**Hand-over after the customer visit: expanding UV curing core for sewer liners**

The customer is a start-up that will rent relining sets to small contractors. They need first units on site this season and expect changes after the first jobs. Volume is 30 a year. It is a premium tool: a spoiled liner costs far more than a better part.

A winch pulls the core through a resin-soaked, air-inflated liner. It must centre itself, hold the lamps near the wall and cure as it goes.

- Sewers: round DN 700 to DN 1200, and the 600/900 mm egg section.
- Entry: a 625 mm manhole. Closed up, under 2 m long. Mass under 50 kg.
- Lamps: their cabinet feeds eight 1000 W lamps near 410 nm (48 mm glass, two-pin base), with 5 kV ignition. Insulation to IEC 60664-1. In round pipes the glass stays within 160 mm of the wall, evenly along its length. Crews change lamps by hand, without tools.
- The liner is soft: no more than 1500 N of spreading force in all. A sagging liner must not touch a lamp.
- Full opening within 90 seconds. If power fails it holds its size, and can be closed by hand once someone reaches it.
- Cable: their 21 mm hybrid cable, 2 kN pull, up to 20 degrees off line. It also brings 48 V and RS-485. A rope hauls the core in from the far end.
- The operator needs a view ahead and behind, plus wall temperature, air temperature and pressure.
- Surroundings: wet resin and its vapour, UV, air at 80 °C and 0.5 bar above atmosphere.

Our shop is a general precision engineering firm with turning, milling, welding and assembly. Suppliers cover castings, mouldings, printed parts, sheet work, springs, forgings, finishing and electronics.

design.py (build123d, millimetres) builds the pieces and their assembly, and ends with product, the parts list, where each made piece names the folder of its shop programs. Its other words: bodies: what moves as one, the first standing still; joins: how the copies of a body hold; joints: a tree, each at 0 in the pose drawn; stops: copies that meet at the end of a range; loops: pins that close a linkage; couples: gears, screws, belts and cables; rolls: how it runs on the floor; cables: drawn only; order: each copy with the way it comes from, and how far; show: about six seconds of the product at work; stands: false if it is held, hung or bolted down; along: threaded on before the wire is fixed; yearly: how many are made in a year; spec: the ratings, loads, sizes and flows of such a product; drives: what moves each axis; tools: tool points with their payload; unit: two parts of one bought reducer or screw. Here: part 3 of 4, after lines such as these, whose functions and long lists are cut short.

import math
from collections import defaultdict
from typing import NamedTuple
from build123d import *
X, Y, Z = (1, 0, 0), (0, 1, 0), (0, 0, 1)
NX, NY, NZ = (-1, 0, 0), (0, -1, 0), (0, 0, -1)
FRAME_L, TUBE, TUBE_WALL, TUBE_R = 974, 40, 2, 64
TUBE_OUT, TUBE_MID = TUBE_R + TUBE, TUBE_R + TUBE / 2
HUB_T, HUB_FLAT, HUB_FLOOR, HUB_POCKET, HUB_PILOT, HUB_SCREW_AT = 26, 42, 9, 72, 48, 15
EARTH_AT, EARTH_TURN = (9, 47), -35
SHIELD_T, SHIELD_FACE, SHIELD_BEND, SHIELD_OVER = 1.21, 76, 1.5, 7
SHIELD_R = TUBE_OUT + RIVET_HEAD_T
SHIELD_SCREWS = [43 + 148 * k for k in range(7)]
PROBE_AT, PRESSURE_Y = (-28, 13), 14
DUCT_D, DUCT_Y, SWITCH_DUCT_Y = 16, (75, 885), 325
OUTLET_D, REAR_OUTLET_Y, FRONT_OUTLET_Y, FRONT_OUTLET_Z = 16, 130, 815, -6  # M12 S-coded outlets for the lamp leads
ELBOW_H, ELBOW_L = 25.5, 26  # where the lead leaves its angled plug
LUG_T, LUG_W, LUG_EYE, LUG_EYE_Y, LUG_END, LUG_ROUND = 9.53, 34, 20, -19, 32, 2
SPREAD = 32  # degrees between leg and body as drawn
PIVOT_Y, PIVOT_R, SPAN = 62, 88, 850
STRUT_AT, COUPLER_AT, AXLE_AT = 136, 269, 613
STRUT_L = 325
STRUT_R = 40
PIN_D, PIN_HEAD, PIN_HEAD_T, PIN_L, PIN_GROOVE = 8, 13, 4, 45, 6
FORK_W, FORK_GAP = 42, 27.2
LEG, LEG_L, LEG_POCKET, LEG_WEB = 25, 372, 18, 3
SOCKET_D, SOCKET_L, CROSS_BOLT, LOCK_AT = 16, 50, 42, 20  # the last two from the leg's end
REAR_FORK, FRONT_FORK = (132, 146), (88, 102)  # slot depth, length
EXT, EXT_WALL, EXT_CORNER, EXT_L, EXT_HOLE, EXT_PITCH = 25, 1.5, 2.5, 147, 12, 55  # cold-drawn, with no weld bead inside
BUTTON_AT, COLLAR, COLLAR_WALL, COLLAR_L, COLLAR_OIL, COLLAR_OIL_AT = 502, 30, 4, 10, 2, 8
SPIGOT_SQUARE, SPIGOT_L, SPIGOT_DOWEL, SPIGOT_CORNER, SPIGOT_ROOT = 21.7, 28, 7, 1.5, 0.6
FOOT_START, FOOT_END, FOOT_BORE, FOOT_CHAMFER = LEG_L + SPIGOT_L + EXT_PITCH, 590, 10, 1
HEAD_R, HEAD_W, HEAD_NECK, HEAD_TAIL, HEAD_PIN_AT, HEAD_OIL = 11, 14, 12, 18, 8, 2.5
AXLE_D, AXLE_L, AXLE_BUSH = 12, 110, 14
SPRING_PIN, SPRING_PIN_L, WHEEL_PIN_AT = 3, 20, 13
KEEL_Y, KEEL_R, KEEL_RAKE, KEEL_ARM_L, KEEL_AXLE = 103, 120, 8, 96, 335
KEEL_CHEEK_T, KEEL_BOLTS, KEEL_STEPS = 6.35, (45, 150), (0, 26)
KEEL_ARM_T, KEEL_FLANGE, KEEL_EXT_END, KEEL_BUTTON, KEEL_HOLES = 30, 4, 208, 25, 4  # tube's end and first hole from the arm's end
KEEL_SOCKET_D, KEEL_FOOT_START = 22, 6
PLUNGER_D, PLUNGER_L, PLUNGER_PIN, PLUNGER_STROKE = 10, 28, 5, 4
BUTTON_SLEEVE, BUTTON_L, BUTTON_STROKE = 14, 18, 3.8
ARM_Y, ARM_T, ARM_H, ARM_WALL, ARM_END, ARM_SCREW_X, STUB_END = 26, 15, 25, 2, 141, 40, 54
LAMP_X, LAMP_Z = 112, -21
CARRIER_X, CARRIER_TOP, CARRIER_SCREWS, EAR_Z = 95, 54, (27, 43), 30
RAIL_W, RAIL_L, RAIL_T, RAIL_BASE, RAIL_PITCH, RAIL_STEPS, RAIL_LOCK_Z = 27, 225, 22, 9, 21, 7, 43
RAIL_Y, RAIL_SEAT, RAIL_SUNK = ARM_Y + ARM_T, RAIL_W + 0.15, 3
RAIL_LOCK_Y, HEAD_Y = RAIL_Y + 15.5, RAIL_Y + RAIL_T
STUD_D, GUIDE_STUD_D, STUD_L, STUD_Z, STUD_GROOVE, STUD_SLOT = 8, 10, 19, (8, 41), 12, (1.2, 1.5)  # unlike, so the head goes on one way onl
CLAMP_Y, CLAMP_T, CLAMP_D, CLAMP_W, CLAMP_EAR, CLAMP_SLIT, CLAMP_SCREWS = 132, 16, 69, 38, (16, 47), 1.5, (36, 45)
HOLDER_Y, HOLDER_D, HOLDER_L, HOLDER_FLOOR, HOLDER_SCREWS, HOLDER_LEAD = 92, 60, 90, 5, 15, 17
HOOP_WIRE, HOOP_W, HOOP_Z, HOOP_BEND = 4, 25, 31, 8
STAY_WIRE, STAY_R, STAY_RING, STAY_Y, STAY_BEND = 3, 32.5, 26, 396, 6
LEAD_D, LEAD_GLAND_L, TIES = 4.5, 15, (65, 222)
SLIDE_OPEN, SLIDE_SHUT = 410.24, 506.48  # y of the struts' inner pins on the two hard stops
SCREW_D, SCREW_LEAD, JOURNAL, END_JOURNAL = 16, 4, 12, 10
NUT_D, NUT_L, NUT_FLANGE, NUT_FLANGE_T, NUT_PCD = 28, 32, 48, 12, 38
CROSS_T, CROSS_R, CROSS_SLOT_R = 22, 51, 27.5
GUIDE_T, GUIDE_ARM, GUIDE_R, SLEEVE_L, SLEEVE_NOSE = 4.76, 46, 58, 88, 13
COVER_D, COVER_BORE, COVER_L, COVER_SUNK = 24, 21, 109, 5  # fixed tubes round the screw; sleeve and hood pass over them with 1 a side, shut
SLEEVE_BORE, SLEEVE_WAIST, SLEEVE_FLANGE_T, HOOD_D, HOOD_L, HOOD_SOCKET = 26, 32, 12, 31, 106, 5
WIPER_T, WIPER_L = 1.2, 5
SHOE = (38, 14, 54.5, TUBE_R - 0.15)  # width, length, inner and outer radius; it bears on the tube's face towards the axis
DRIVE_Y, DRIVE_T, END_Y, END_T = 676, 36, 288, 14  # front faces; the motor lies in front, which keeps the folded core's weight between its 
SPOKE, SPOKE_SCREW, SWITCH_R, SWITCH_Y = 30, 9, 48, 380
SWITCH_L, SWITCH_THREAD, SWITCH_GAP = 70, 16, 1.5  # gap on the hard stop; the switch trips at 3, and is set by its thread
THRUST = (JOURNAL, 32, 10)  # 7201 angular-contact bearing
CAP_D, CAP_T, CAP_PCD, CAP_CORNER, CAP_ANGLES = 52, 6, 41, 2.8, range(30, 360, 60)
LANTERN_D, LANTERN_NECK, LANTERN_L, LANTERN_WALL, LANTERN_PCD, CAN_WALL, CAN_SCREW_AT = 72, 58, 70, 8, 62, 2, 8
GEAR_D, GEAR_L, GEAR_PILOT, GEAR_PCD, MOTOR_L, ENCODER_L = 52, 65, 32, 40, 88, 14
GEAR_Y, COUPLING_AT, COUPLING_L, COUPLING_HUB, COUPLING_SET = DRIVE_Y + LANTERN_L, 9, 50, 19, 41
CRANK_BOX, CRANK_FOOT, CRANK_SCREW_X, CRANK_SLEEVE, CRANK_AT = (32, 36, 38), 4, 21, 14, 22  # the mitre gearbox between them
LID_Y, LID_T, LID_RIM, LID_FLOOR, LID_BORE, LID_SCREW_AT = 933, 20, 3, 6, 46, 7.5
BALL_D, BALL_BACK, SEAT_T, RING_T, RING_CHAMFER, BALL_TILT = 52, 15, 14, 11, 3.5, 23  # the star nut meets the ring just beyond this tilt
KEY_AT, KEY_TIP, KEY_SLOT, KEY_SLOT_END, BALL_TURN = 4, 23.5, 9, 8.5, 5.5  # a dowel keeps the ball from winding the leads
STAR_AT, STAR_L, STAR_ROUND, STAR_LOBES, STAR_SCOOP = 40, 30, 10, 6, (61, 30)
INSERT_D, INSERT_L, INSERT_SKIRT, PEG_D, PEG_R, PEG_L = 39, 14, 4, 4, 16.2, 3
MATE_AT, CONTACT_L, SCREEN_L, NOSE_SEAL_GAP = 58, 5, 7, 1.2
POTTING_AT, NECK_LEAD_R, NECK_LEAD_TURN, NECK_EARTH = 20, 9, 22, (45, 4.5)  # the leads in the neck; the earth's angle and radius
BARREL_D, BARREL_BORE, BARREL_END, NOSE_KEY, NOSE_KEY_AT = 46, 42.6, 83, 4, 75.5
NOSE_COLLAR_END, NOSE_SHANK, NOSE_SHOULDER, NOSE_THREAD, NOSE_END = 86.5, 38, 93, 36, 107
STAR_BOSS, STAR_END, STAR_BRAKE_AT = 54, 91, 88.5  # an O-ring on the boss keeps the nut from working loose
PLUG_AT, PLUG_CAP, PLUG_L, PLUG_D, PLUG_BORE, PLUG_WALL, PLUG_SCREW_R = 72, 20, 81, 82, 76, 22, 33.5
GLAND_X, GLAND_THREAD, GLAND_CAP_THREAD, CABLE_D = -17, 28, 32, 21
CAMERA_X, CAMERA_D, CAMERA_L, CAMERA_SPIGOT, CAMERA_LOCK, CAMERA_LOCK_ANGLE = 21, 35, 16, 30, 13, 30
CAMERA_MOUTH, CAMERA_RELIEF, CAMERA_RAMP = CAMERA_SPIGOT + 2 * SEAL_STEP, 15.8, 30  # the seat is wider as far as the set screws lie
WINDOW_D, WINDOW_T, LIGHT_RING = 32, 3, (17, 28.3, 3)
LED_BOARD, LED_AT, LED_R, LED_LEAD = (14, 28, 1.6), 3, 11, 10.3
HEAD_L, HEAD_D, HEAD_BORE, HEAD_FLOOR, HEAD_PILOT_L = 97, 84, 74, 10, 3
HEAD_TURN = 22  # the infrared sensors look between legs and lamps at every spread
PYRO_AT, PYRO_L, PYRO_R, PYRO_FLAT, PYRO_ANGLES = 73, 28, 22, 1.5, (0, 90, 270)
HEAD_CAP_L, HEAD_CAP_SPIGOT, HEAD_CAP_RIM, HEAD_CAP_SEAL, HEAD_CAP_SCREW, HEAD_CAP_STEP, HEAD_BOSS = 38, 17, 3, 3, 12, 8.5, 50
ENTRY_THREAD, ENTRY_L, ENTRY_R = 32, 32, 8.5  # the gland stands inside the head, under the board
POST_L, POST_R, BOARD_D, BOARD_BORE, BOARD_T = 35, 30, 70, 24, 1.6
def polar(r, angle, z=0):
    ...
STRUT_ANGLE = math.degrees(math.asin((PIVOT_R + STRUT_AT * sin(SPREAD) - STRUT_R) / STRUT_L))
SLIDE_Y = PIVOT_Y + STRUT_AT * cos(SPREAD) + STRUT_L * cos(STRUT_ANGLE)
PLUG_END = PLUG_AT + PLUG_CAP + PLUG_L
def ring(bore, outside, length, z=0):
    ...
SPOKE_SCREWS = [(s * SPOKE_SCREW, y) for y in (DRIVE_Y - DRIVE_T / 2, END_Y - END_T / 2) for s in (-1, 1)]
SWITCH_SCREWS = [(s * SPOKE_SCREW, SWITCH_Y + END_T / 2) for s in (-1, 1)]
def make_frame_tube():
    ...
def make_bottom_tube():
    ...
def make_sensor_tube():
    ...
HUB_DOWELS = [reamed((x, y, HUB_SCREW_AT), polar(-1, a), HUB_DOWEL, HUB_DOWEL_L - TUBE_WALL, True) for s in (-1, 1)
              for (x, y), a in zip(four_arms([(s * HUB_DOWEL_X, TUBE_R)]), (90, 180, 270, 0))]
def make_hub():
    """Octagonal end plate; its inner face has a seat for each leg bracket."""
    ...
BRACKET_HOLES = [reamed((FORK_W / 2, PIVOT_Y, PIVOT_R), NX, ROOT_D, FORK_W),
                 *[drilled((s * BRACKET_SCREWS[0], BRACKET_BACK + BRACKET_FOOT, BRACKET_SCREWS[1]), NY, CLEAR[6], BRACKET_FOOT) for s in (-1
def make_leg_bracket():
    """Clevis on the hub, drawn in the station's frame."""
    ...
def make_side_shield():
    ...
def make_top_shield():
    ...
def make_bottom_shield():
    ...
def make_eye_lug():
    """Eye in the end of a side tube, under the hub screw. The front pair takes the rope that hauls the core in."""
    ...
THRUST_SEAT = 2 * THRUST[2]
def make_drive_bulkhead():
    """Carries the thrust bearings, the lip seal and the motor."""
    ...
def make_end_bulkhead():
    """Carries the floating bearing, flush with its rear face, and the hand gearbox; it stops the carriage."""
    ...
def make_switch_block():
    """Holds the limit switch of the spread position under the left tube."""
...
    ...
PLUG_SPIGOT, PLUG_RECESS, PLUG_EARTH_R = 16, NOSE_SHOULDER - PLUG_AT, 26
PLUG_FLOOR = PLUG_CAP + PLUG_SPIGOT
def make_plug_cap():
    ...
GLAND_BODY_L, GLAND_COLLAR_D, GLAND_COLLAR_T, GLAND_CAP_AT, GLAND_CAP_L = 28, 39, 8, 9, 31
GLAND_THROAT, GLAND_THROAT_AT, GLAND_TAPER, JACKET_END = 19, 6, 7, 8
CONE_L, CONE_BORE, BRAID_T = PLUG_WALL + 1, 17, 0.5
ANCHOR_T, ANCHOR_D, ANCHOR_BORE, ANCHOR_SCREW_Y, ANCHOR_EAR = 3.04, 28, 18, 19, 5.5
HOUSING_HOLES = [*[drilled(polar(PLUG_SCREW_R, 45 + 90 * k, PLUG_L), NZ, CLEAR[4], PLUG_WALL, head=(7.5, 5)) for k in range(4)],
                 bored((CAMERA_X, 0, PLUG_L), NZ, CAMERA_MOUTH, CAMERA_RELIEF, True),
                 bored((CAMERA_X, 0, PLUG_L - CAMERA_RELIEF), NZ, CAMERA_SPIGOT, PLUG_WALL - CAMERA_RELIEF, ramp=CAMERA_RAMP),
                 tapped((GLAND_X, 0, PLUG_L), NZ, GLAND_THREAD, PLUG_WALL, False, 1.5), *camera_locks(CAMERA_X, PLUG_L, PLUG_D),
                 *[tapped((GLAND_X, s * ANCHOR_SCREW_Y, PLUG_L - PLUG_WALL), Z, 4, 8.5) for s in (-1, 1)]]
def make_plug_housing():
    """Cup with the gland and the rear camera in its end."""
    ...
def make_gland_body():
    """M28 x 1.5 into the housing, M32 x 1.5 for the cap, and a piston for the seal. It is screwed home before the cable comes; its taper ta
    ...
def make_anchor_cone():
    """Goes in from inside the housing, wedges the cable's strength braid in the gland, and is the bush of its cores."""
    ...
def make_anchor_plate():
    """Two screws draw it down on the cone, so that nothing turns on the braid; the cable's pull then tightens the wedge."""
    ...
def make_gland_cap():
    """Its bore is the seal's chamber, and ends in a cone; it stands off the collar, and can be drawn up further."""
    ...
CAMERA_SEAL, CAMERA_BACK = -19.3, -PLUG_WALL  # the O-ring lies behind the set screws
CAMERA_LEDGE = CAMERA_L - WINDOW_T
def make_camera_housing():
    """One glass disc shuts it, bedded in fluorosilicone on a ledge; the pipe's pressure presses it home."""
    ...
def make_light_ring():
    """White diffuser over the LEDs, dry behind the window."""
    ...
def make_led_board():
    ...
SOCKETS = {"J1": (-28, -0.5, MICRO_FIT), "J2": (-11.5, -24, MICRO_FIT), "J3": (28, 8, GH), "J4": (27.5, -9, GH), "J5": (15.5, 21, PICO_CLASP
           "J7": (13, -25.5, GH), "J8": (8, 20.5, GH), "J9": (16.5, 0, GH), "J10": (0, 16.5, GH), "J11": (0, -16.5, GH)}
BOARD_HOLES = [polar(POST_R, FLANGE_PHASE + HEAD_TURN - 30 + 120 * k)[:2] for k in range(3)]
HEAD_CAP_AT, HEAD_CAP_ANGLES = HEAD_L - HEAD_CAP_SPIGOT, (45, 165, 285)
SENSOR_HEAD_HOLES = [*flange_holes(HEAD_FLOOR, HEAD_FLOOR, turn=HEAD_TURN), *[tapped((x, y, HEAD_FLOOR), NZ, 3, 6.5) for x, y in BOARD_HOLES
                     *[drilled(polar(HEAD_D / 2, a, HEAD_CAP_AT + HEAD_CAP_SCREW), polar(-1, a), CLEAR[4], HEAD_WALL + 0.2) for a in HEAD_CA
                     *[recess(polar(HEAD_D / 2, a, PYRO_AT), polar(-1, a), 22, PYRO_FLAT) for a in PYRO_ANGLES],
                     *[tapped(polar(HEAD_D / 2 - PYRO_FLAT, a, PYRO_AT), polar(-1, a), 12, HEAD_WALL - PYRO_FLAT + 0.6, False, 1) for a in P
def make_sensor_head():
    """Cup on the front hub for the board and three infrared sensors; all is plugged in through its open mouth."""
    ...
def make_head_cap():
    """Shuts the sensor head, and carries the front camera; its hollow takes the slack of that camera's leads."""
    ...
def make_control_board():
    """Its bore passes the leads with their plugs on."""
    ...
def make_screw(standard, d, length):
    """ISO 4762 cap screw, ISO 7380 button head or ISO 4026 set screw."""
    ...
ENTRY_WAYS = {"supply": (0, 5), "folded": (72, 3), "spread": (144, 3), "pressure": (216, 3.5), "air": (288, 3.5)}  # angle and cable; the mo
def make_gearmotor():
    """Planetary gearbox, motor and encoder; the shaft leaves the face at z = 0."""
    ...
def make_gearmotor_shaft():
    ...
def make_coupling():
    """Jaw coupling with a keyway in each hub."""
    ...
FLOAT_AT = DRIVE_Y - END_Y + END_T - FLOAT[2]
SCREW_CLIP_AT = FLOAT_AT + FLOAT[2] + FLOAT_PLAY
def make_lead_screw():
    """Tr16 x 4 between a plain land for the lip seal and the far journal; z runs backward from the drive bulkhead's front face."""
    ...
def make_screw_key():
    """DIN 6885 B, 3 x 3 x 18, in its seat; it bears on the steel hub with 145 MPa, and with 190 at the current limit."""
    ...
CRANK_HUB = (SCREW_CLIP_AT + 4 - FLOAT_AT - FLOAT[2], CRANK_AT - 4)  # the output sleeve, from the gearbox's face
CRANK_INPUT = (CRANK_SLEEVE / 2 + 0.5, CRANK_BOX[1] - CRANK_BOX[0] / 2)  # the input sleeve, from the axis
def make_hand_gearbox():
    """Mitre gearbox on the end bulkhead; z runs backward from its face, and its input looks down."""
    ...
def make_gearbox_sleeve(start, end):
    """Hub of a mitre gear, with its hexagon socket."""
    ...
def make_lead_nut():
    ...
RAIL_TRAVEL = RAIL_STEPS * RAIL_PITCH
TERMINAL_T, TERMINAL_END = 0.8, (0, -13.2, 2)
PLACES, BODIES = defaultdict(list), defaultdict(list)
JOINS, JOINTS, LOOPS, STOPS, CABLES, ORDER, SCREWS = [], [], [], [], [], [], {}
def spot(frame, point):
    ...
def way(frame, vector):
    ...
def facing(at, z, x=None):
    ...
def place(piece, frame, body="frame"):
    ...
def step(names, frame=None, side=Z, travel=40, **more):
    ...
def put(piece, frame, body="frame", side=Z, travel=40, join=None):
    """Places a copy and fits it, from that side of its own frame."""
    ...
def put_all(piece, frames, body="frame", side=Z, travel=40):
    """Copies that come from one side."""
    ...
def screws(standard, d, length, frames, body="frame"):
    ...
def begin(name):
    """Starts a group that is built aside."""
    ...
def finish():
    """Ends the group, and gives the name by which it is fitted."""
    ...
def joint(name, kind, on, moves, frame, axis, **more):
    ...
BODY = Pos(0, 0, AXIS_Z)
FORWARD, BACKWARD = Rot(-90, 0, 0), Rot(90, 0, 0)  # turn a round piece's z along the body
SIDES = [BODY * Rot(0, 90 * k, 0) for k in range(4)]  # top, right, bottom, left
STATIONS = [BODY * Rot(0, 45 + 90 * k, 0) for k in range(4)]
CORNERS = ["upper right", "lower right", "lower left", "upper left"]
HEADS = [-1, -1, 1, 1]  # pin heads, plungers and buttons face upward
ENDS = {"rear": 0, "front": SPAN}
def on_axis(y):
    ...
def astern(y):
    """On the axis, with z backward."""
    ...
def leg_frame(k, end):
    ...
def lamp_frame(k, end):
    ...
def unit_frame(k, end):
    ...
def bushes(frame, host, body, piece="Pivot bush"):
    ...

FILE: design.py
def pivot(frame, side, body, pieces=("Pivot pin", "Pin clip")):
    """Pin and clip through a clevis, along the frame's x."""
    shank = frame * facing((side * FORK_W / 2, 0, 0), (-side, 0, 0), NZ)
    pin = put(pieces[0], shank, body, NZ, PIN_L + 2)
    put(pieces[1], shank * Pos(0, 0, CLIP_AT + 0.025), body, NX, 14, (pin, "snap"))


def screw_cover(frame, host):
    cover = put("Screw cover", frame, travel=10, join=(host, "glue"))  # retaining compound
    put("Cover wiper", frame * Pos(0, 0, COVER_L - WIPER_L), travel=10, join=(cover, "glue"))


def build_motor():
    lantern = astern(GEAR_Y)
    begin("motor")
    put("Lantern", lantern)
    step([place("Gearmotor", lantern), place("Gearmotor shaft", lantern, "screw")], lantern, NZ, 40)
    screws("ISO4762", 5, 16, [lantern * Pos(*polar(GEAR_PCD / 2, 45 + 90 * k, LANTERN_WALL)) for k in range(4)])
    put("Motor seal", lantern * Pos(0, 0, LANTERN_SEAL), side=Z, travel=30)
    motor = finish()
    cap = astern(LID_Y)
    begin("motor cap")
    put("Motor cap", cap)
    put("Motor seal", cap * Pos(0, 0, LID_SEAL), travel=10)
    put("Lead gland", cap * facing((0, 0, 0), NZ), travel=10)
    return motor, finish()


def build_carriage():
    cross = on_axis(SLIDE_Y)
    arms, near = cross * Rot(0, 0, 45), CROSS_T / 2
    far = near + GUIDE_T + NUT_FLANGE_T + SLEEVE_L
    struts = []
    for k, corner in enumerate(CORNERS):
        begin(f"{corner} strut")
        frame = leg_frame(k, "rear") * Pos(0, STRUT_AT, 0) * Rot(-SPREAD - STRUT_ANGLE, 0, 0)
        bushes(frame * Pos(0, STRUT_L, 0), put("Strut", frame, f"{corner} strut"), f"{corner} strut")
        struts.append(finish())
    begin("carriage")
    put("Crosshead", arms, "carriage")
    for k, corner in enumerate(CORNERS):
        inner = STATIONS[k] * Pos(0, SLIDE_Y, STRUT_R)
        step([struts[k]], inner, NY, 40)
        pivot(inner, -1, "carriage")
        joint(f"{corner} strut", "hinge", "carriage", f"{corner} strut", inner, X)
        LOOPS.append({"between": [f"{corner} strut", f"{corner} rear leg"], "at": spot(leg_frame(k, "rear"), (0, STRUT_AT, 0)), "axis": way(inner, X)})
    plates = [put("Guide plate", cross * Pos(0, 0, near), "carriage")]
    nut = put("Lead nut", arms * Pos(0, 0, near + GUIDE_T), "carriage")
    put("Screw hood", cross * facing((0, 0, near + GUIDE_T - NUT_L + HOOD_SOCKET), NZ), "carriage", Z, 15, (nut, "glue"))  # retaining compound
    put("Carriage sleeve", arms * Pos(0, 0, near + GUIDE_T + NUT_FLANGE_T), "carriage")
    plates.append(put("Guide plate", cross * Pos(0, 0, far), "carriage", Z, 25))
    screws("ISO4762", 5, 120, [arms * Pos(*polar(NUT_PCD / 2, 90 * k, far + GUIDE_T)) for k in range(4)], "carriage")
    for plate, y in zip(plates, (near, far)):
        for side in SIDES:
            put("Guide shoe", side * facing((0, SLIDE_Y + y + GUIDE_T / 2, SHOE[3]), NZ, X), "carriage", NZ, 12, (plate, "press"))  # pushed on; the frame tube keeps it in its notch
    return finish()


def build_drive():
    motor, cap = build_motor()
    carriage = build_carriage()
    plate, end, coupling = astern(DRIVE_Y), astern(END_Y), astern(GEAR_Y - COUPLING_AT)
    begin("end bulkhead")
    host = put("End bulkhead", end)
    rings = [place("Float bearing outer", plate * Pos(0, 0, FLOAT_AT)), place("Float bearing inner", plate * Pos(0, 0, FLOAT_AT), "screw")]
    step(rings, end, Z, 20)
    JOINS.append([rings[0], host, "press"])
    screw_cover(on_axis(END_Y - COVER_SUNK), host)
    far = finish()
    begin("drive")
    host = put("Drive bulkhead", plate)
    for z in (THRUST[2], 0):
        rings = [place("Thrust bearing outer", plate * Pos(0, 0, z)), place("Thrust bearing inner", plate * Pos(0, 0, z), "screw")]
        step(rings, plate, NZ, 30)
    put("Lip seal", plate * Pos(0, 0, THRUST_SEAT + 2), travel=20, join=(host, "press"))
    screw_cover(plate * Pos(0, 0, DRIVE_T - COVER_SUNK), host)
    put("Lead screw", plate, "screw", travel=185)
    put("Bearing locknut", plate * Rot(180, 0, 0), "screw", travel=40)
    put("Bearing cap", plate * Pos(0, 0, -CAP_T), side=NZ)
    screws("ISO4762", 4, 12, [plate * facing(polar(CAP_PCD / 2, a, -CAP_T), NZ) for a in CAP_ANGLES])
    put("Lantern seal", plate * Pos(0, 0, -CAP_SEAL_AT), side=NZ, travel=40)
    put("Screw key", plate, "screw", X, 10, ("Lead screw-1", "press"))
    put("Coupling", coupling, "screw", NZ, 25)
    screws("ISO4026", 4, 10, [coupling * facing((-15, 0, COUPLING_SET), NX)], "screw")
    step([motor], plate, NZ, 70)
    screws("ISO4762", 5, 40, [plate * Pos(*polar(LANTERN_PCD / 2, 90 * k, DRIVE_T - 5.5)) for k in range(4)])
    can = astern(LID_Y - LID_RIM)
    put("Motor tube", can, side=NZ, travel=250)
    step([cap], can, NZ, 30)
    for hole in CAN_HOLES:
        screws("ISO7380", 4, 8 if hole.at[2] < LID_T else 6, [can * facing(hole.at, tuple(-v for v in hole.along))])
    put("Limit switch", on_axis(FOLDED_SWITCH) * Pos(-SWITCH_R, 0, 0), side=NZ, travel=SWITCH_L)
    put("Switch nut", plate * Pos(-SWITCH_R, 0, DRIVE_T), travel=20)
    step([carriage], plate, Z, 370)
    step([far], end, Z, 145)
    put("Screw clip", plate * Pos(0, 0, SCREW_CLIP_AT + 0.025) * Rot(0, 0, 45), "screw", NX, 15, ("Lead screw-1", "snap"))
    box = end * Pos(0, 0, END_T)
    socket = box * facing((0, 0, CRANK_AT), NY)
    step([place("Hand gearbox", box), place("Hand gearbox output", box, "screw"), place("Hand gearbox input", socket, "hand drive")], box, Z, 25)
    screws("ISO4762", 4, 12, [box * Pos(s * CRANK_SCREW_X, 0, CRANK_FOOT) for s in (-1, 1)])
    joint("spread", "slide", "frame", "carriage", on_axis(SLIDE_Y), NZ, range=[round(SLIDE_Y - SLIDE_SHUT, 2), round(SLIDE_Y - SLIDE_OPEN, 2)])
    STOPS.extend([{"joint": "spread", "at": JOINTS[-1]["range"][0], "between": ["Carriage sleeve-1", "Drive bulkhead-1"]},
                  {"joint": "spread", "at": JOINTS[-1]["range"][1], "between": ["Screw hood-1", "End bulkhead-1"]}])
    joint("screw", "hinge", "frame", "screw", plate, NZ)
    joint("hand drive", "hinge", "frame", "hand drive", socket, Z)
    return finish()


HUBS = {"rear": on_axis(0), "front": astern(FRAME_L)}
HUB_EARTH = HUBS["rear"] * Pos(*EARTH_AT, HUB_T) * Rot(0, 0, EARTH_TURN)
SPREAD_SWITCH = SLIDE_OPEN + CROSS_T / 2 - SWITCH_GAP  # faces of the limit switches
FOLDED_SWITCH = SLIDE_SHUT + CROSS_T / 2 + 2 * GUIDE_T + NUT_FLANGE_T + SLEEVE_L + SWITCH_GAP


def build_hub(end):
    """A hub with its dowels and four brackets."""
    begin(f"{end} hub")
    hub = put("Hub", HUBS[end])
    for hole in HUB_DOWELS:
        put("Hub dowel", HUBS[end] * facing(hole.at, hole.along) * Pos(0, 0, -TUBE_WALL), side=NZ, travel=15, join=(hub, "press"))
    for station in STATIONS:
        frame = station if end == "rear" else station * Pos(0, FRAME_L, 0) * Rot(0, 0, 180)
        put("Leg bracket", frame, side=Y, travel=20)
        screws("ISO4762", 6, 25, [frame * facing(h.at, Y) for h in BRACKET_HOLES[1:]])  # A4-80
    if end == "rear":
        put("Earth lug", HUB_EARTH, travel=10)
        screws("ISO4762", 4, 8, [HUB_EARTH * Pos(0, 0, TERMINAL_T)])
    return finish()


def build_leg(k, end):
    body, frame = f"{CORNERS[k]} {end} leg", leg_frame(k, end) * Rot(0, 90 - 90 * HEADS[k], 0)
    begin(body)
    leg = put("Leg" if end == "rear" else "Front leg", frame, body)
    bushes(frame, leg, body, "Root bush")
    for y in LEG_PIVOTS[end]:
        bushes(frame * Pos(0, y, 0), leg, body)
    step([finish()], STATIONS[k], Z, 60)
    pivot(STATIONS[k] * Pos(0, PIVOT_Y + ENDS[end], PIVOT_R), HEADS[k], "frame", ("Root pin", "Root clip"))
    joint(body, "hinge", "frame", body, leg_frame(k, end), X)


def build_foot(name, piece, foot, length, button, wheel, flipped):
    """Foot, axle head and wheels; gives the group and its button."""
    body, wheel_body = f"{name} foot", f"{name} wheels"
    axle = foot * Pos(0, length + HEAD_REACH, 0)
    begin(body)
    bar = put(piece, foot, body)
    head = put("Axle head", axle * FORWARD * Rot(0, 0, 180 * flipped), body, Z, 25, (bar, "press"))
    for s in (-1, 1):
        put("Spring pin", foot * facing((-SPRING_PIN_L / 2, length - HEAD_PIN_AT, s * FOOT_BORE / 2), X), body, Z, 25, (bar, "press"))
        put("Axle bush", axle * facing((s * HEAD_W / 2, 0, 0), (s, 0, 0)), body, Z, 12, (head, "press"))
    shaft = put("Axle", axle * facing((0, 0, 0), X, Z), wheel_body, Z, AXLE_L)
    for s in (-1, 1):
        put(wheel, axle * facing((0, 0, 0), (s, 0, 0), Z), wheel_body, Z, AXLE_L / 2, (shaft, "press"))
        put("Spring pin", axle * Pos(s * WHEEL_PIN_AT, 0, -SPRING_PIN_L / 2), wheel_body, Z, 25, (shaft, "press"))
    parts = [place("Button sleeve", button, body), place("Button", button, f"{name} button")]
    step(parts, button, Z, 25)
    JOINS.append([parts[0], bar, "press"])
    joint(f"{name} button", "slide", body, f"{name} button", button, NZ, range=[0, BUTTON_STROKE])
    joint(wheel_body, "hinge", body, wheel_body, axle, X)
    return finish(), parts[1]


def build_extension(name, frame, host, flipped=False):
    """Spigot, tube and foot; the frame stands at the end of the leg, or of the keel's arm."""
    keel = name == "keel"
    start, lock, end = (KEEL_FOOT_START, KEEL_BUTTON, KEEL_EXT_END) if keel else (FOOT_START - LEG_L, BUTTON_AT - LEG_L, EXT_L)
    foot, button = frame * Pos(0, start, 0), frame * facing((SPIGOT_SQUARE / 2, lock, 0), X)
    bar, length, wheel = ("Keel foot", KEEL_FOOT_L, "Keel wheel") if keel else ("Foot", FOOT_L, "Wheel")
    inner, catch = build_foot(name, bar, foot, length, button, wheel, flipped)
    begin(f"{name} tube")
    outer = put("Keel tube", frame * Pos(0, KEEL_FLANGE, 0), host) if keel else put("Extension tube", frame, host)
    put("Collar", frame * Pos(0, end, 0), host, Y, 10, (outer, "weld"))  # TIG
    if keel:
        put("Keel spigot", frame * FORWARD, host, NZ, 10, (outer, "weld"))
    else:
        plug = put("Spigot", frame * FORWARD, host, NZ, 35)
        put("Spigot dowel", frame * Pos(0, SPIGOT_DOWEL, -12), host, Z, 30, (plug, "press"))
    sleeve = finish()
    begin(f"{name} extension")
    step([inner])
    step([sleeve], frame, NY, end + 10, aside={catch: [round(-BUTTON_STROKE * v, 3) for v in way(button, Z)]})
    joint(f"{name} foot", "slide", host, f"{name} foot", foot, Y, range=[0, (KEEL_HOLES - 1) * EXT_PITCH] if keel else [-EXT_PITCH, 0],
          after={f"{name} button": BUTTON_STROKE}, holds_by=[catch, outer], comes_out=True)
    return finish()


def bolt(d, length, frame, half, body="frame"):
    """Cap screw along the frame's x with a nylon-insert nut."""
    screws("ISO4762", d, length, [frame * facing((half, 0, 0), X)], body)
    put(f"Lock nut M{d}", frame * facing((-half, 0, 0), NX, Y), body, Z, 18)


KEEL = BODY * Pos(0, KEEL_Y, -KEEL_R) * Rot(-90 - KEEL_RAKE, 0, 0)


def outlet_frame(k, end):
    """The rear outlet faces the axis, the front one its leg; y is the way that the lead leaves."""
    if end == "rear":
        return SIDES[k] * facing((0, REAR_OUTLET_Y, TUBE_R), NZ, X)
    return SIDES[k] * facing((TUBE / 2, FRONT_OUTLET_Y, TUBE_MID + FRONT_OUTLET_Z), X, NZ)


def build_tube(k):
    """A frame tube with its outlets and grommets; the bottom one carries the keel's cheeks."""
    frame = SIDES[k] * Pos(0, 0, TUBE_MID)
    begin(f"tube {k + 1}")
    tube = put(["Frame tube", "Frame tube", "Bottom tube", "Sensor tube"][k], frame)
    for end in ENDS:
        outlet = outlet_frame(k, end)
        step([place("Lamp outlet", outlet)], path=[[round(length * v, 3) for v in way(outlet, side)] for side, length in ((NZ, 16), (Y, 180))])
        put("Outlet nut", outlet, travel=20)
    for y in (*DUCT_Y, SWITCH_DUCT_Y)[:(2, 2, 1, 3)[k]]:
        put("Duct grommet", frame * Pos(0, y, -TUBE / 2), side=NZ, travel=10, join=(tube, "snap"))
    JOINS.extend([nut, tube, "crimp"] for nut in put_all("Rivet nut", [frame * Pos(0, y, TUBE / 2) for y in SHIELD_SCREWS[k == 2:]], travel=15))
    if k == 3:
        put("Switch nut", frame * facing((TUBE / 2 - TUBE_WALL, PRESSURE_Y, 2), NX, Y), side=NX, travel=30)
        put("Pressure sensor", frame * facing((TUBE / 2, PRESSURE_Y, 2), X), travel=12)
        put("Switch block", on_axis(SWITCH_Y), side=X, travel=10)
        screws("ISO4762", 6, 12, [frame * Pos(x, y, TUBE_WALL - TUBE / 2) for x, y in SWITCH_SCREWS])
        put("Limit switch", on_axis(SPREAD_SWITCH) * facing((-SWITCH_R, 0, 0), NZ), side=NZ, travel=50)
        put("Switch nut", on_axis(SWITCH_Y + END_T) * Pos(-SWITCH_R, 0, 0), travel=35)
    if k == 2:
        put_all("Keel spacer", [BODY * facing((-TUBE / 2, y, -TUBE_MID), X) for y in KEEL_BOLTS], travel=45)
        for s, x in ((1, TUBE / 2), (-1, -TUBE / 2 - KEEL_CHEEK_T)):
            put("Keel cheek", BODY * facing((x, 0, 0), X, Y), side=(0, 0, s), travel=10)
        for y in KEEL_BOLTS:
            bolt(8, 65, BODY * Pos(0, y, -TUBE_MID), TUBE / 2 + KEEL_CHEEK_T)
    return finish()


def bolt_tube(k):
    """To both bulkheads and both hubs; in the side tubes the hub screws hold the eyes."""
    floor = SIDES[k] * Pos(0, 0, TUBE_R + TUBE_WALL)
    screws("ISO4762", 6, 12, [floor * Pos(x, y, 0) for x, y in SPOKE_SCREWS])
    for end in (floor, floor * Pos(0, FRAME_L, 0) * Rot(0, 0, 180)):
        if k % 2:
            put("Eye lug", end, side=NY, travel=45)
        screws("ISO4762", 6, 25 if k % 2 else 16, [end * Pos(0, HUB_SCREW_AT, LUG_T * (k % 2))])


def build_frame():
    drive, rear, front = build_drive(), build_hub("rear"), build_hub("front")
    tubes = [build_tube(k) for k in range(4)]
    step([tubes[2]])
    step([front], BODY, Z, 60)
    step([drive], path=[[0, -55, 0], [0, 0, 200]])
    step([rear], BODY, Z, 120)
    bolt_tube(2)
    for end in ENDS:
        for k in range(4):
            build_leg(k, end)
    for k in (1, 3, 0):
        step([tubes[k]], SIDES[k], Z, 60)
        bolt_tube(k)
    for end in ENDS:
        for k in range(4):
            put("Lead plug", outlet_frame(k, end), travel=10)


def build_linkage(k):
    corner = CORNERS[k]
    body, rear, front = f"{corner} coupler", lamp_frame(k, "rear"), lamp_frame(k, "front")
    pivot(leg_frame(k, "rear") * Pos(0, STRUT_AT, 0), HEADS[k], f"{corner} strut")
    begin(body)
    tube = put("Coupler tube", rear * Pos(0, REAR_FORK[1], 0), body)
    put("Rear fork", rear, body, NY, 20, (tube, "weld"))  # TIG
    put("Front fork", front, body, NY, 20, (tube, "weld"))
    step([finish()], leg_frame(k, "rear"), Y, 230)
    for end in ENDS:
        pivot(leg_frame(k, end) * Pos(0, COUPLER_AT, 0), HEADS[k], body)
    joint(body, "hinge", f"{corner} rear leg", body, rear, X)
    LOOPS.append({"between": [body, f"{corner} front leg"], "at": spot(front, (0, 0, 0)), "axis": way(rear, X)})
    for end in ENDS:
        leg, tip = f"{corner} {end} leg", leg_frame(k, end) * Rot(0, 90 - 90 * HEADS[k], 0) * Pos(0, LEG_L, 0)
        bolt(6, 35, tip * Pos(0, -CROSS_BOLT, 0), LEG / 2, leg)
        step([build_extension(f"{corner} {end}", tip, leg, HEADS[k] < 0)], tip, Y, 60)
        put("Plunger", tip * facing((SOCKET_D / 2 + 0.2, -LOCK_AT, 0), X), leg, Z, 15)


def build_lamp(k, end):
    name, frame, coupler = f"{CORNERS[k]} {end}", unit_frame(k, end), f"{CORNERS[k]} coupler"
    slide, latch = f"{name} lamp", f"{name} lamp plunger"
    centre = frame * Pos(LAMP_X, 0, 0)
    begin(f"{name} carrier")
    arm = put("Lamp arm", frame * Pos(ARM_END - ARM_L, ARM_Y + ARM_T / 2, 0) * Rot(0, 0, -90), coupler)
    put("Carrier", frame, coupler, Z, 10, (arm, "weld"))  # TIG
    rails = [place("Fixed rail", centre * Pos(0, RAIL_Y, 0), coupler), place("Sliding rail", centre * Pos(0, RAIL_Y, 0), slide)]
    step(rails, frame, Y, 35)
    put("Arm spacer", centre * Pos(0, ARM_Y, 0) * FORWARD, coupler, NZ, 18)
    put("Lead clip", centre * Pos(0, ARM_Y, 0), coupler, NY, 10)
    screws("ISO7380", 5, 25, [centre * facing((0, ARM_Y - (z == 0), z), NY) for z in (0, *CARRIER_SCREWS)], coupler)
    lock = frame * facing((EAR_X, RAIL_LOCK_Y, RAIL_LOCK_Z), X)
    parts = [place("Plunger sleeve", lock, coupler), place("Plunger pin", lock, latch)]
    step(parts, lock, Z, 25)
    for piece, z in zip(("Lamp stud", "Guide stud"), STUD_Z):
        put(piece, centre * facing((0, HEAD_Y, z), Y), slide, Z, 12)
    step([finish()], frame, X, 45)
    screws("ISO7380", 6, 12, [frame * facing((ARM_SCREW_X, ARM_Y, 0), NY)], coupler)
    joint(latch, "slide", coupler, latch, lock, Z, range=[0, PLUNGER_STROKE])
    joint(slide, "slide", coupler, slide, centre * Pos(0, RAIL_LOCK_Y, 0), Z, range=[0, RAIL_TRAVEL], after={latch: PLUNGER_STROKE}, holds_by=[parts[1], rails[1]])

    axis = centre * facing((0, 0, LAMP_Z), Y, NX)  # z along the lamp, y outward
    holder, clamp = axis * Pos(0, 0, HOLDER_Y), axis * Pos(0, 0, CLAMP_Y)
    begin(f"{name} lamp head")
    shell = put("Lamp holder", holder, slide)
    put("Lead gland", holder * facing((HOLDER_LEAD, 0, 0), NZ), slide, Z, 10)
    put("Holder vent", holder * facing((0, 0, 0), NZ), slide, Z, 10)
    socket = put("Lamp socket", axis, slide, Z, 95)
    seats = [holder * facing((0, s * HOLDER_SCREWS, 0), NZ) for s in (-1, 1)]
    bonded_seals(seats, slide, 10)
    screws("ISO7380", 4, 12, [seat * Pos(0, 0, 1) for seat in seats], slide)
    put("Lamp clamp", clamp, slide, NZ, 65, (shell, "clamp"))
    screws("ISO4762", 4, 16, [clamp * facing((-CLAMP_EAR[0] / 2, CLAMP_SCREW_Y, CLAMP_T / 2), NX)], slide)
    put("Lamp bracket", centre, slide, NY, 10)
    screws("ISO4762", 4, 20, [clamp * Pos(0, z - LAMP_Z, CLAMP_T - 4) for z in CLAMP_SCREWS], slide)
    put("Lamp seal", holder * Pos(0, 0, LAMP_SEAL_AT), slide, Z, 25, (shell, "snap"))
    lamp = [place(piece, axis, slide) for piece in ("Lamp base", "Lamp glass", "Arc tube")]
    step(lamp, axis, Z, 60)
    JOINS.append([lamp[0], socket, "press"])  # plugged into the socket's spring contacts
    put("Lamp stay", axis, slide, Z, 60)
    screws("ISO4026", 3, 4, [axis * facing((0, -STAY_R - STAY_WIRE / 2 - 4, HOLDER_Y + HOLDER_L - 4), NY)], slide)
    put("Guard hoop", centre, slide, Y, 25)
    for s in (-1, 1):
        screws("ISO4026", 4, 4, [clamp * facing((s * (HOOP_W / 2 + HOOP_WIRE / 2 + 4), HOOP_Z - LAMP_Z, CLAMP_T / 2), (s, 0, 0))], slide)
        screws("ISO4026", 4, 16, [clamp * facing((s * HOOP_W / 2, HOOP_Z - LAMP_Z + HOOP_WIRE / 2 + 16, CLAMP_T / 2), Y)], slide)
    step([finish()], frame, Y, 30)
    put("Plunger", centre * facing((2.7 + PLUNGER_STROKE, HEAD_Y + STUD_GROOVE, STUD_Z[0]), X), slide, Z, 15)

def build_camera(name, frame, body):
    begin(name)
    shell = put("Camera housing", frame, body)
    put("Camera seal", frame * Pos(0, 0, CAMERA_SEAL), body, NZ, 20)
    put("Camera", frame, body, NZ, 45, (shell, "glue"))
    put("LED board", frame * Pos(0, 0, LED_AT), body, Z, 20, (shell, "glue"))
    put("Light ring", frame * Pos(0, 0, CAMERA_LEDGE - LIGHT_RING[2]), body, Z, 10, (shell, "glue"))
    put("Camera window", frame * Pos(0, 0, CAMERA_LEDGE), body, Z, 10, (shell, "glue"))
    return finish()


def bonded_seals(frames, body, travel):
    for frame in frames:
        step([place(piece, frame, body) for piece in ("Seal washer", "Seal lip")], frame, Z, travel)


def lock_camera(frame, x, z, length, body):
    for a in (-CAMERA_LOCK_ANGLE, CAMERA_LOCK_ANGLE):
        screws("ISO4026", 4, length, [frame * Pos(x, 0, 0) * facing(polar(CAMERA_MOUTH / 2 - 0.03 + length, a, z - CAMERA_LOCK), polar(1, a))], body)


REAR, FRONT = (HUBS[end] * Rot(180, 0, 0) for end in ENDS)
HOUSING = REAR * Pos(0, 0, PLUG_AT + PLUG_CAP)
GLAND = REAR * Pos(GLAND_X, 0, PLUG_END)
PLUG_EARTHS = [REAR * Pos(0, PLUG_EARTH_R, PLUG_AT + PLUG_FLOOR + k * TERMINAL_T) * Rot(0, 0, a) for k, a in enumerate((-60, 60))]  # the cable's, and the insert's
HEAD = FRONT * Rot(0, 0, -HEAD_TURN)
HEAD_CAP, BOARD = HEAD * Pos(0, 0, HEAD_CAP_AT), HEAD * Pos(0, 0, HEAD_FLOOR + POST_L)


def build_plug():
    ball = REAR * Pos(0, 0, SEAT_T)
    begin("ball seat")
    seat = put("Ball seat", REAR)
    put("Ball dowel", REAR * facing((0, -KEY_TIP, SEAT_T - KEY_AT), NY), travel=20, join=(seat, "press"))
    step([finish()], REAR, Z, 10)
    mate = REAR * Pos(0, 0, MATE_AT)
    begin("ball neck")
    neck = put("Ball neck", REAR, "plug")
    put("Pin insert", mate, "plug", Z, 50, (neck, "glue"))
    potting = place("Neck potting", REAR, "plug")
    step([potting], in_place="poured")
    JOINS.append([potting, neck, "glue"])
    step([finish()], REAR, Z, 25)
    put("Ball ring", ball, travel=80)
    screws("ISO4762", 4, 30, [ball * Pos(h.at[0], h.at[1], RING_T - 4) for h in RING_HOLES])
    put("Nose seal", mate * Pos(0, 0, -NOSE_SEAL_GAP / 2), "plug", Z, 35)
    camera = build_camera("rear camera", REAR * Pos(CAMERA_X, 0, PLUG_END), "plug")
    begin("gland")
    housing = put("Plug housing", HOUSING, "plug")
    gland = put("Gland body", GLAND, "plug", Z, 20, (housing, "glue"))  # thread sealant
    braid = put("Strength braid", GLAND, "plug", NZ, PLUG_L + 5, (gland, "press"))  # wedged
    put("Anchor cone", GLAND, "plug", NZ, PLUG_L + 5, (braid, "press"))
    anchor = GLAND * facing((0, 0, -CONE_L), NZ, X)
    put("Anchor plate", anchor, "plug", Z, PLUG_L - PLUG_WALL + 5)
    screws("ISO4762", 4, 10, [anchor * Pos(0, s * ANCHOR_SCREW_Y, ANCHOR_T) for s in (-1, 1)], "plug")
    put("Cable seal", GLAND * Pos(0, 0, GLAND_BODY_L), "plug", Z, 10)
    put("Gland cap", GLAND * Pos(0, 0, GLAND_CAP_AT), "plug", Z, 30)
    cable_end = finish()
    begin("plug")
    nose = put("Plug nose", REAR, "plug")
    put("Nose key", REAR * facing((0, NOSE_KEY_FOOT, NOSE_KEY_AT), Y), "plug", Z, 12, (nose, "press"))
    put("Nose bush", mate * Pos(0, 0, INSERT_L + INSERT_SKIRT), "plug", Z, 40, (nose, "glue"))
    put("Star nut", REAR * Pos(0, 0, STAR_AT), "plug", Z, 75)
    put("Nut brake", REAR * Pos(0, 0, STAR_BRAKE_AT), "plug", Z, 25)
    put("Plug cap", REAR * Pos(0, 0, PLUG_AT), "plug", Z, 40, (nose, "glue"))  # thread sealant locks and seals it
    for lug in PLUG_EARTHS:
        put("Earth lug", lug, "plug", Z, 20)
    screws("ISO4762", 4, 10, [PLUG_EARTHS[1] * Pos(0, 0, TERMINAL_T)], "plug")
    put("Plug seal", HOUSING * Pos(0, 0, 3.5), "plug", Z, 25)
    step([cable_end], HOUSING, Z, 30)
    heads = [HOUSING * Pos(h.at[0], h.at[1], PLUG_L - 4) for h in HOUSING_HOLES[:4]]
    bonded_seals([head * Pos(0, 0, -1) for head in heads], "plug", 10)
    screws("ISO4762", 4, 70, heads, "plug")
    put("Socket insert", mate, "plug", NZ, 40, (nose, "glue"))  # wired last, when nothing turns any more
    step([camera], REAR, Z, 30)
    lock_camera(HOUSING, CAMERA_X, PLUG_L, 5, "plug")
    step([finish()], REAR, Z, 50)
    joint("plug", "ball", "frame", "plug", ball, Z, range={"tilt": [-BALL_TILT, BALL_TILT], "lean": [-BALL_TILT, BALL_TILT], "turn": [-BALL_TURN, BALL_TURN]}, holds_by="load")


def build_sensor_head():
    """The board is plugged up with the cap off; the cap goes on last."""
    camera = build_camera("front camera", HEAD_CAP * Pos(0, 0, HEAD_CAP_L), "frame")
    begin("head cap")
    put("Head cap", HEAD_CAP)
    put("Head seal", HEAD_CAP * Pos(0, 0, HEAD_CAP_SEAL), side=NZ, travel=10)
    step([camera], HEAD, Z, 30)
    lock_camera(HEAD_CAP, 0, HEAD_CAP_L, 8, "frame")
    cap = finish()
    begin("sensor head")
    cup = put("Sensor head", HEAD)
    put("Cable entry", FRONT * Pos(0, 0, HEAD_FLOOR), travel=HEAD_L + 5, join=(cup, "glue"))  # thread sealant, as on the sensors
    step([finish()], HEAD, Z, 20)
    seats = [HEAD * Pos(*h.at) for h in SENSOR_HEAD_HOLES[:6]]
    bonded_seals(seats, "frame", HEAD_L)
    screws("ISO4762", 4, 20, [seat * Pos(0, 0, 1) for seat in seats])
    posts = [HEAD * Pos(x, y, HEAD_FLOOR) for x, y in BOARD_HOLES]
    put_all("Standoff", posts, travel=HEAD_L)
    put("Control board", BOARD, travel=HEAD_L)
    screws("ISO7380", 3, 6, [p * Pos(0, 0, POST_L + BOARD_T) for p in posts])
    for a in PYRO_ANGLES:
        put("Infrared sensor", HEAD * facing(polar(PYRO_R, a, PYRO_AT), polar(1, a)), travel=25, join=(cup, "glue"))
        put("Thin nut M12", HEAD * facing(polar(HEAD_D / 2 - PYRO_FLAT, a, PYRO_AT), polar(1, a)), travel=15)
    step([cap], HEAD, Z, 25)
    for a in HEAD_CAP_ANGLES:
        screws("ISO7380", 4, 10, [HEAD_CAP * facing(polar(HEAD_D / 2, a, HEAD_CAP_SCREW), polar(1, a))])


def build_shields():
    top = SHIELD_R + SHIELD_T
    begin("top shield")
    put("Top shield", BODY)
    put("Air probe", BODY * Pos(*PROBE_AT, top), travel=15)
    put("Switch nut", BODY * facing((*PROBE_AT, SHIELD_R), NZ, Y), travel=15)
    step([finish()], BODY, Z, 40)
    for k, side in enumerate(SIDES):
        if k:
            put("Bottom shield" if k == 2 else "Side shield", side, travel=120 if k == 2 else 40)
        screws("ISO7380", 5, 12, [side * Pos(0, y, top) for y in SHIELD_SCREWS[k == 2:]])


def build_keel():
    tip, half = KEEL * Pos(0, KEEL_ARM_L, 0), TUBE / 2 + KEEL_CHEEK_T
    put("Keel arm", KEEL, side=Y, travel=110)
    bolt(8, 65, KEEL, half)
    bolt(6, 65, tip * Pos(0, -CROSS_BOLT, 0), half)
    step([build_extension("keel", tip, "frame")], tip, Y, 60)
    bolt(5, 50, tip * Pos(0, -LOCK_AT, 0), TUBE / 2)


def build_core():
    build_frame()
    for k in range(4):
        build_linkage(k)
    build_plug()
    build_sensor_head()
    build_shields()
    build_keel()
    for k, corner in enumerate(CORNERS):
        for end in ENDS:
            build_lamp(k, end)
            leg = f"{corner} {end} leg"
            for y in TIES if end == "rear" else TIES[:1]:
                tie = place("Cable tie", leg_frame(k, end) * Pos(0, y, 0), leg)
                step([tie], in_place="tied")
                JOINS.append([tie, BODIES[leg][0], "tie"])


def cable(d, finish, *points):
    """Each point is (body, frame, place, direction)."""
    CABLES.append({"d": d, "finish": finish, "through": [[body, spot(frame, at), way(frame, heading)] for body, frame, at, heading in points]})


def from_plug(angle, r=NECK_LEAD_R):
    """From the pin insert through potting and ball into the rear hub; the angle counts clockwise from the top."""
    frame = BODY * Rot(0, angle, 0)
    return [("plug", frame, (0, INSERT_L + INSERT_SKIRT - MATE_AT + 0.5, r), Y), ("plug", frame, (0, -SEAT_T, r), Y), ("frame", frame, (0, 12, r), Y)]


def in_tube(k, *points):
    """Places and directions in the frame of a side."""
    return [("frame", SIDES[k], at, heading) for at, heading in points]


def to_outlets(k):
    """The fixed leads of one tube: by the rear duct to the back of each outlet."""
    duct_y, run = DUCT_Y[0] - 2, TUBE_R + 11
    rear = in_tube(k, ((4, 50, 30), (0, 1, 1.1)), ((2.5, duct_y, TUBE_R + 1), (0, 0.5, 1)), ((0, REAR_OUTLET_Y - 22, TUBE_R + 29), Y), ((0, REAR_OUTLET_Y, TUBE_R + 14.5), NZ))
    front = in_tube(k, ((-4, 50, 30), (0, 1, 1.1)), ((-2.5, duct_y, TUBE_R + 1), (0, 0.5, 1)), ((-13, REAR_OUTLET_Y - 14, run), Y), ((-13, FRONT_OUTLET_Y - 24, run), Y),
                    ((TUBE / 2 - 14.5, FRONT_OUTLET_Y, TUBE_MID + FRONT_OUTLET_Z), X))
    return from_plug(90 * k + NECK_LEAD_TURN) + rear, from_plug(90 * k - NECK_LEAD_TURN) + front


def along_tube(k, x, lane, start=DUCT_Y[0] + 3):
    """A signal lead: in by a duct, forward above the lamp's lead, and out by the front duct."""
    run = TUBE_MID + 1
    return in_tube(k, ((x, start, TUBE_R + 1), (0, 0.4 * (start < REAR_OUTLET_Y), 1)), ((lane, start + 36, run), Y), ((lane, DUCT_Y[1] - 45, run), Y), ((x, DUCT_Y[1], TUBE_R + 1), (0, 0.7, -1)))


def slack_loop(lamp):
    """The lead hangs between clip and holder, with length enough for the rail's travel. It keeps beside the rail, out of the gap between rail and shield."""
    across, outward = way(lamp, X)[2], way(lamp, Z)[2]
    if across * outward > 0:
        return [(144, 21, -42), (149, 16, -108), (126, 14, -148), (103, 20, -116), (92, 40, -76), (93, 58, -40)]
    return [(154, 24, -24), (176, 32, -72), (160, 56, -118), (128, 76, -112), (97, 72, -80), (92, 58, -42)]


PIVOT_LOOPS = [[(30, 10, 75), (76, 12, 48)], [(28, 34, 66), (66, 12, 34)], [(22, -12, 38), (66, 8, 24)], [(22, -12, 38), (66, 8, 24)]]  # slack over each rear coupler pin


def up_the_leg(k, end):
    """From its plug behind the leg's eye, along its outer face, to the clip on the arm and in a loop to the holder."""
    name, top = f"{CORNERS[k]} {end}", LEG / 2 + LEAD_D / 2 + 0.1
    leg, pin, lamp, coupler = leg_frame(k, end), lamp_frame(k, end), unit_frame(k, end), f"{CORNERS[k]} coupler"
    behind = PIVOT_Y + ENDS[end] - 17
    slack = [((-10, behind + 26, 24), (0.6, -1, 0)), ((0, behind + 2, 42), (0, -0.3, 1)), ((0, behind, 72), Z)] if end == "rear" else [((-4, behind - 22, 82), (0.4, 1, 0))]
    route = [("frame", outlet_frame(k, end), (0, ELBOW_L, ELBOW_H), Y), *[("frame", STATIONS[k], at, heading) for at, heading in slack],
             (f"{name} leg", leg, (0, -4, 17), (0, 1, 0.2)), (f"{name} leg", leg, (0, TIES[0], top), Y)]
    if end == "rear":
        route += [(f"{name} leg", leg, (0, TIES[1], top), Y), (coupler, pin, PIVOT_LOOPS[k][0], (1, 0.5, 0.35)), (coupler, pin, PIVOT_LOOPS[k][1], (1, 0, -1))]
    else:
        route += [(f"{name} leg", leg, (-22, TIES[0] + 70, top + 22), (-0.7, 1, 0)), (coupler, pin, (60, 14, -36), (0.6, -0.3, 1))]
    clip, mouth = (LAMP_X, ARM_Y - 3.5, -11), (LAMP_X - HOLDER_LEAD, HOLDER_Y - LEAD_GLAND_L, LAMP_Z)
    loop = [clip, *slack_loop(lamp), mouth]
    route += [(coupler, lamp, clip, X), *[(coupler, lamp, p, Vector(q) - Vector(o)) for o, p, q in zip(loop, loop[1:], loop[2:])]]
    return route + [(f"{name} lamp", lamp, mouth, Y), (f"{name} lamp", lamp, (mouth[0], HOLDER_Y + HOLDER_FLOOR + 9.5, LAMP_Z), Y)]


def onto_socket(socket):
    x, y, heights = SOCKETS[socket]
    return [("frame", BOARD, (x, y, BOARD_T + h), NZ) for h in reversed(heights)]


def over_board(r, angle, socket, d):
    """Through the head's cable entry and the board's bore, and in a half circle down onto a socket."""
    (x, y, (_, top)), bend = SOCKETS[socket], min(3.5 * d, 15)
    start, end = Vector(polar(r, angle + HEAD_TURN, BOARD_T + top)), Vector(x, y, BOARD_T + top)
    start = end + (start - end).normalized() * max((start - end).length, 2 * bend)
    crown = (start + end) / 2 + Vector(Z) * bend
    return [*[("frame", FRONT, polar(r, angle, z), Z) for z in (-HEAD_PILOT_L - 4, HEAD_FLOOR + POST_L)], ("frame", BOARD, tuple(start), Z), ("frame", BOARD, tuple(crown), tuple(end - start)), *onto_socket(socket)]


def to_head(beside, lead, socket):
    """Along the motor tube at the angle `beside`, and round its cap into the sensor head."""
    (angle, d), outside, z = ENTRY_WAYS[lead], LANTERN_D / 2 + 7, LID_Y - FRAME_L
    a, b = Vector(polar(outside, beside, z - 4)), Vector(polar(ENTRY_R, angle, -HEAD_PILOT_L - 4))
    return [("frame", FRONT, tuple(a), Z), ("frame", FRONT, tuple((a + b) / 2), (b.X - a.X, b.Y - a.Y, 6)), *over_board(ENTRY_R, angle, socket, d)]


def from_camera(x, r, socket):
    """A lead of the front camera, with a loop that lets the cap come off."""
    sx, sy, _ = SOCKETS[socket]
    last = math.degrees(math.atan2(sy, sx))
    loop = [("frame", HEAD_CAP, polar(r, last - a, z), polar(1, last - a + turn)) for a, z, turn in ((330, 2, 45), (220, 5, 90), (120, 5, 90), (35, 3, 90))]
    return [("frame", HEAD_CAP, (x, 0, HEAD_CAP_L - PLUG_WALL - 1), NZ), *loop, ("frame", HEAD_CAP, (sx, sy, -12), NZ), *onto_socket(socket)]


def lay_cables():
    grey, black, earth = "#b9b7ae plastic", "black rubber", "#9fb020 plastic"
    cable(CABLE_D, black, ("plug", GLAND, (0, 0, JACKET_END), Z), ("plug", GLAND, (0, 0, GLAND_CAP_AT + GLAND_CAP_L), Z), ("plug", GLAND, (2, -12, 105), (0.05, -0.4, 1)), ("plug", GLAND, (6, -60, 175), (0.05, -1, 1)))
    bare = -CONE_L - ANCHOR_T - 1
    cable(CONE_BORE - 0.2, black, *[("plug", GLAND, (0, 0, z), NZ) for z in (JACKET_END, bare)])  # its inner sheath, under jacket and braid

    def from_cable(r, angle):
        return [("plug", GLAND, polar(r, angle, bare), NZ)]

    def to_insert(r, angle):
        return [("plug", REAR, polar(r, angle, z), NZ) for z in (NOSE_END, MATE_AT + INSERT_L + INSERT_SKIRT + 0.5)]

    for a, bow in ((30, (-6, 17)), (150, (-25, 0)), (270, (-8, -21))):  # loose cores in three bundles, with slack to wire the insert outside its seat
        cable(7, grey, *from_cable(4.2, a), ("plug", REAR, (*bow, NOSE_END + 19), (1, 0, -2)), *to_insert(4.2, a))
    camera = REAR * Pos(CAMERA_X, 0, PLUG_END)
    cable(3, black, *from_cable(6.5, 330), ("plug", camera, (-16, -3, -PLUG_WALL - 20), X), ("plug", camera, (0, 0, -PLUG_WALL - 2), Z), ("plug", camera, (0, 0, -16.5), Z))
    cable(2, black, *from_cable(7, 210), ("plug", camera, (-16, -9, -PLUG_WALL - 28), X), ("plug", camera, (LED_LEAD, 0, -PLUG_WALL - 2), Z), ("plug", camera, (LED_LEAD, 0, LED_AT), Z))
    cable(3, earth, *from_cable(6.5, 90), ("plug", PLUG_EARTHS[0], (0, -25, 14), NZ), ("plug", PLUG_EARTHS[0], TERMINAL_END, Y))
    cable(3, earth, ("plug", PLUG_EARTHS[1], TERMINAL_END, NY), ("plug", PLUG_EARTHS[1], (0, -23, 11), Z), ("plug", REAR, (10, 9, NOSE_END + 21), (-1, -0.4, 0)), *to_insert(6.5, 90))  # to the earth sleeve
    for k in range(4):
        for fixed, end in zip(to_outlets(k), ENDS):
            cable(LEAD_D, grey, *fixed)
            cable(LEAD_D, grey, *up_the_leg(k, end))
    cable(3, earth, *from_plug(*NECK_EARTH), ("frame", HUBS["rear"], (0, 14, HUB_T + 3), (-0.3, 1, 0.2)), ("frame", HUB_EARTH, TERMINAL_END, Y))
    cable(5, black, *from_plug(0, 0), *in_tube(1, ((0, 56, 26), (0, 1, 1))), *along_tube(1, 0, -13), *to_head(0, "supply", "J1"))  # 48 V, data and video
    cable(5, black, ("frame", astern(GEAR_Y), (0, 0, -GEAR_L - MOTOR_L - ENCODER_L), NZ), *over_board(0, 0, "J2", 5))  # motor and encoder
    cable(3, black, ("frame", BODY, (-SWITCH_R, SPREAD_SWITCH - SWITCH_L, 0), NY), *along_tube(3, 0, -8, SWITCH_DUCT_Y), *to_head(180, "spread", "J3"))
    cable(3, black, ("frame", BODY, (-SWITCH_R, FOLDED_SWITCH + SWITCH_L, 0), Y), ("frame", BODY, (-33, GEAR_Y + 30, -33), (0.3, 1, -0.3)),
          ("frame", BODY, (0, DUCT_Y[1] - 10, -45), Y), *to_head(90, "folded", "J4"))
    cable(3.5, grey, ("frame", BODY, (*PROBE_AT, SHIELD_R - 9), NZ), ("frame", BODY, (-26, 30, 70), (0.2, 1, -0.9)), ("frame", BODY, (-6, 58, 48), (0.5, 1, 0)),
          *along_tube(0, 2, -13), *to_head(276, "air", "J5"))
    cable(3.5, grey, ("frame", BODY, (-TUBE_MID - 2, PRESSURE_Y, TUBE / 2 + 21), Z), ("frame", BODY, (-66, PRESSURE_Y, 60), (1, 0, 0.5)), ("frame", BODY, (-32, 26, 66), (1, 0.9, -0.2)),
          ("frame", BODY, (-9, 56, 53), (0.5, 1, 0)), *along_tube(0, -2, -13), *to_head(264, "pressure", "J6"))
    cable(3, black, ("frame", HEAD_CAP, (0, 0, HEAD_CAP_L - 16.5), NZ), *from_camera(0, 19, "J7"))
    cable(2, black, ("frame", HEAD_CAP, (LED_LEAD, 0, HEAD_CAP_L + LED_AT), NZ), *from_camera(LED_LEAD, 22.5, "J8"))
    for a, socket in zip(PYRO_ANGLES, ("J9", "J10", "J11")):
        cable(2, black, ("frame", HEAD, polar(PYRO_R, a, PYRO_AT), polar(-1, a)), ("frame", HEAD, polar(PYRO_R - 7, a, PYRO_AT - 8), NZ), *onto_socket(socket))


BODIES["frame"] = []
build_core()
lay_cables()


def copies(piece, shape):
    return [frame * shape for frame in PLACES[piece]]


def fasteners(piece):
    return copies(piece, make_screw(*SCREWS[piece]))


if __name__ == "__main__":
    assembly = Compound(children=[
        *copies("Frame tube", make_frame_tube()),  # Frame tube
        *copies("Bottom tube", make_bottom_tube()),  # Bottom tube
        *copies("Sensor tube", make_sensor_tube()),  # Sensor tube
        *copies("Hub", make_hub()),  # Hub
        *copies("Leg bracket", make_leg_bracket()),  # Leg bracket
        *copies("Side shield", make_side_shield()),  # Side shield
        *copies("Top shield", make_top_shield()),  # Top shield
        *copies("Bottom shield", make_bottom_shield()),  # Bottom shield
        *copies("Eye lug", make_eye_lug()),  # Eye lug
        *copies("Drive bulkhead", make_drive_bulkhead()),  # Drive bulkhead
        *copies("End bulkhead", make_end_bulkhead()),  # End bulkhead
        *copies("Switch block", make_switch_block()),  # Switch block
        *copies("Screw cover", make_screw_cover()),  # Screw cover
        *copies("Screw hood", make_screw_hood()),  # Screw hood
        *copies("Bearing cap", make_bearing_cap()),  # Bearing cap
        *copies("Lantern", make_lantern()),  # Lantern
        *copies("Motor tube", make_motor_tube()),  # Motor tube
        *copies("Motor cap", make_motor_cap()),  # Motor cap
        *copies("Control board", make_control_board()),  # Control board
        *copies("Crosshead", make_crosshead()),  # Crosshead
        *copies("Guide plate", make_guide_plate()),  # Guide plate
        *copies("Guide shoe", make_guide_shoe()),  # Guide shoe
        *copies("Carriage sleeve", make_carriage_sleeve()),  # Carriage sleeve
        *copies("Leg", make_leg()),  # Leg
        *copies("Front leg", make_front_leg()),  # Front leg
        *copies("Strut", make_strut()),  # Strut
        *copies("Rear fork", make_rear_fork()),  # Rear fork
        *copies("Front fork", make_front_fork()),  # Front fork
        *copies("Coupler tube", make_coupler_tube()),  # Coupler tube
        *copies("Pivot pin", make_pivot_pin()),  # Pivot pin
        *copies("Root pin", make_root_pin()),  # Root pin
        *copies("Extension tube", make_extension_tube()),  # Extension tube
        *copies("Keel tube", make_keel_tube()),  # Keel tube
        *copies("Collar", make_collar()),  # Collar
        *copies("Spigot", make_spigot()),  # Spigot
        *copies("Keel spigot", make_keel_spigot()),  # Keel spigot
        *copies("Foot", make_foot()),  # Foot
        *copies("Keel foot", make_keel_foot()),  # Keel foot
        *copies("Axle head", make_axle_head()),  # Axle head
        *copies("Axle", make_axle()),  # Axle
        *copies("Wheel", make_wheel()),  # Wheel
        *copies("Keel wheel", make_keel_wheel()),  # Keel wheel
        *copies("Keel arm", make_keel_arm()),  # Keel arm
        *copies("Keel cheek", make_keel_cheek()),  # Keel cheek
        *copies("Lamp arm", make_lamp_arm()),  # Lamp arm
        *copies("Carrier", make_carrier()),  # Carrier
        *copies("Lamp stud", make_lamp_stud()),  # Lamp stud
        *copies("Guide stud", make_guide_stud()),  # Guide stud
        *copies("Lamp bracket", make_lamp_bracket()),  # Lamp bracket
        *copies("Lamp clamp", make_lamp_clamp()),  # Lamp clamp
        *copies("Lamp holder", make_lamp_holder()),  # Lamp holder
        *copies("Lamp seal", make_lamp_seal()),  # Lamp seal
        *copies("Guard hoop", make_guard_hoop()),  # Guard hoop
        *copies("Lamp stay", make_lamp_stay()),  # Lamp stay
        *copies("Ball seat", make_ball_seat()),  # Ball seat
        *copies("Ball ring", make_ball_ring()),  # Ball ring
        *copies("Ball neck", make_ball_neck()),  # Ball neck
        *copies("Star nut", make_star_nut()),  # Star nut

        *copies("Plug nose", make_plug_nose()),  # Plug nose
        *copies("Plug cap", make_plug_cap()),  # Plug cap
        *copies("Plug housing", make_plug_housing()),  # Plug housing
        *copies("Gland body", make_gland_body()),  # Gland body
        *copies("Anchor cone", make_anchor_cone()),  # Anchor cone
        *copies("Anchor plate", make_anchor_plate()),  # Anchor plate
        *copies("Gland cap", make_gland_cap()),  # Gland cap
        *copies("Camera housing", make_camera_housing()),  # Camera housing
        *copies("Light ring", make_light_ring()),  # Light ring
        *copies("LED board", make_led_board()),  # LED board
        *copies("Sensor head", make_sensor_head()),  # Sensor head
        *copies("Head cap", make_head_cap()),  # Head cap
        *copies("Gearmotor", make_gearmotor()),  # Gearmotor
        *copies("Gearmotor shaft", make_gearmotor_shaft()),  # Gearmotor shaft
        *copies("Coupling", make_coupling()),  # Coupling
        *copies("Lead screw", make_lead_screw()),  # Lead screw
        *copies("Screw key", make_screw_key()),  # Screw key
        *copies("Lead nut", make_lead_nut()),  # Lead nut
        *copies("Hand gearbox", make_hand_gearbox()),  # Hand gearbox
        *copies("Hand gearbox output", make_gearbox_sleeve(*CRANK_HUB)),  # Hand gearbox output
        *copies("Hand gearbox input", make_gearbox_sleeve(*CRANK_INPUT)),  # Hand gearbox input
        *copies("Cover wiper", ring(COVER_D + 0.04, COVER_D + 2 * WIPER_T, WIPER_L)),  # Cover wiper
        *copies("Thrust bearing inner", ring(JOURNAL, 19, THRUST[2])),  # Thrust bearing inner
        *copies("Thrust bearing outer", ring(19.06, *THRUST[1:])),  # Thrust bearing outer
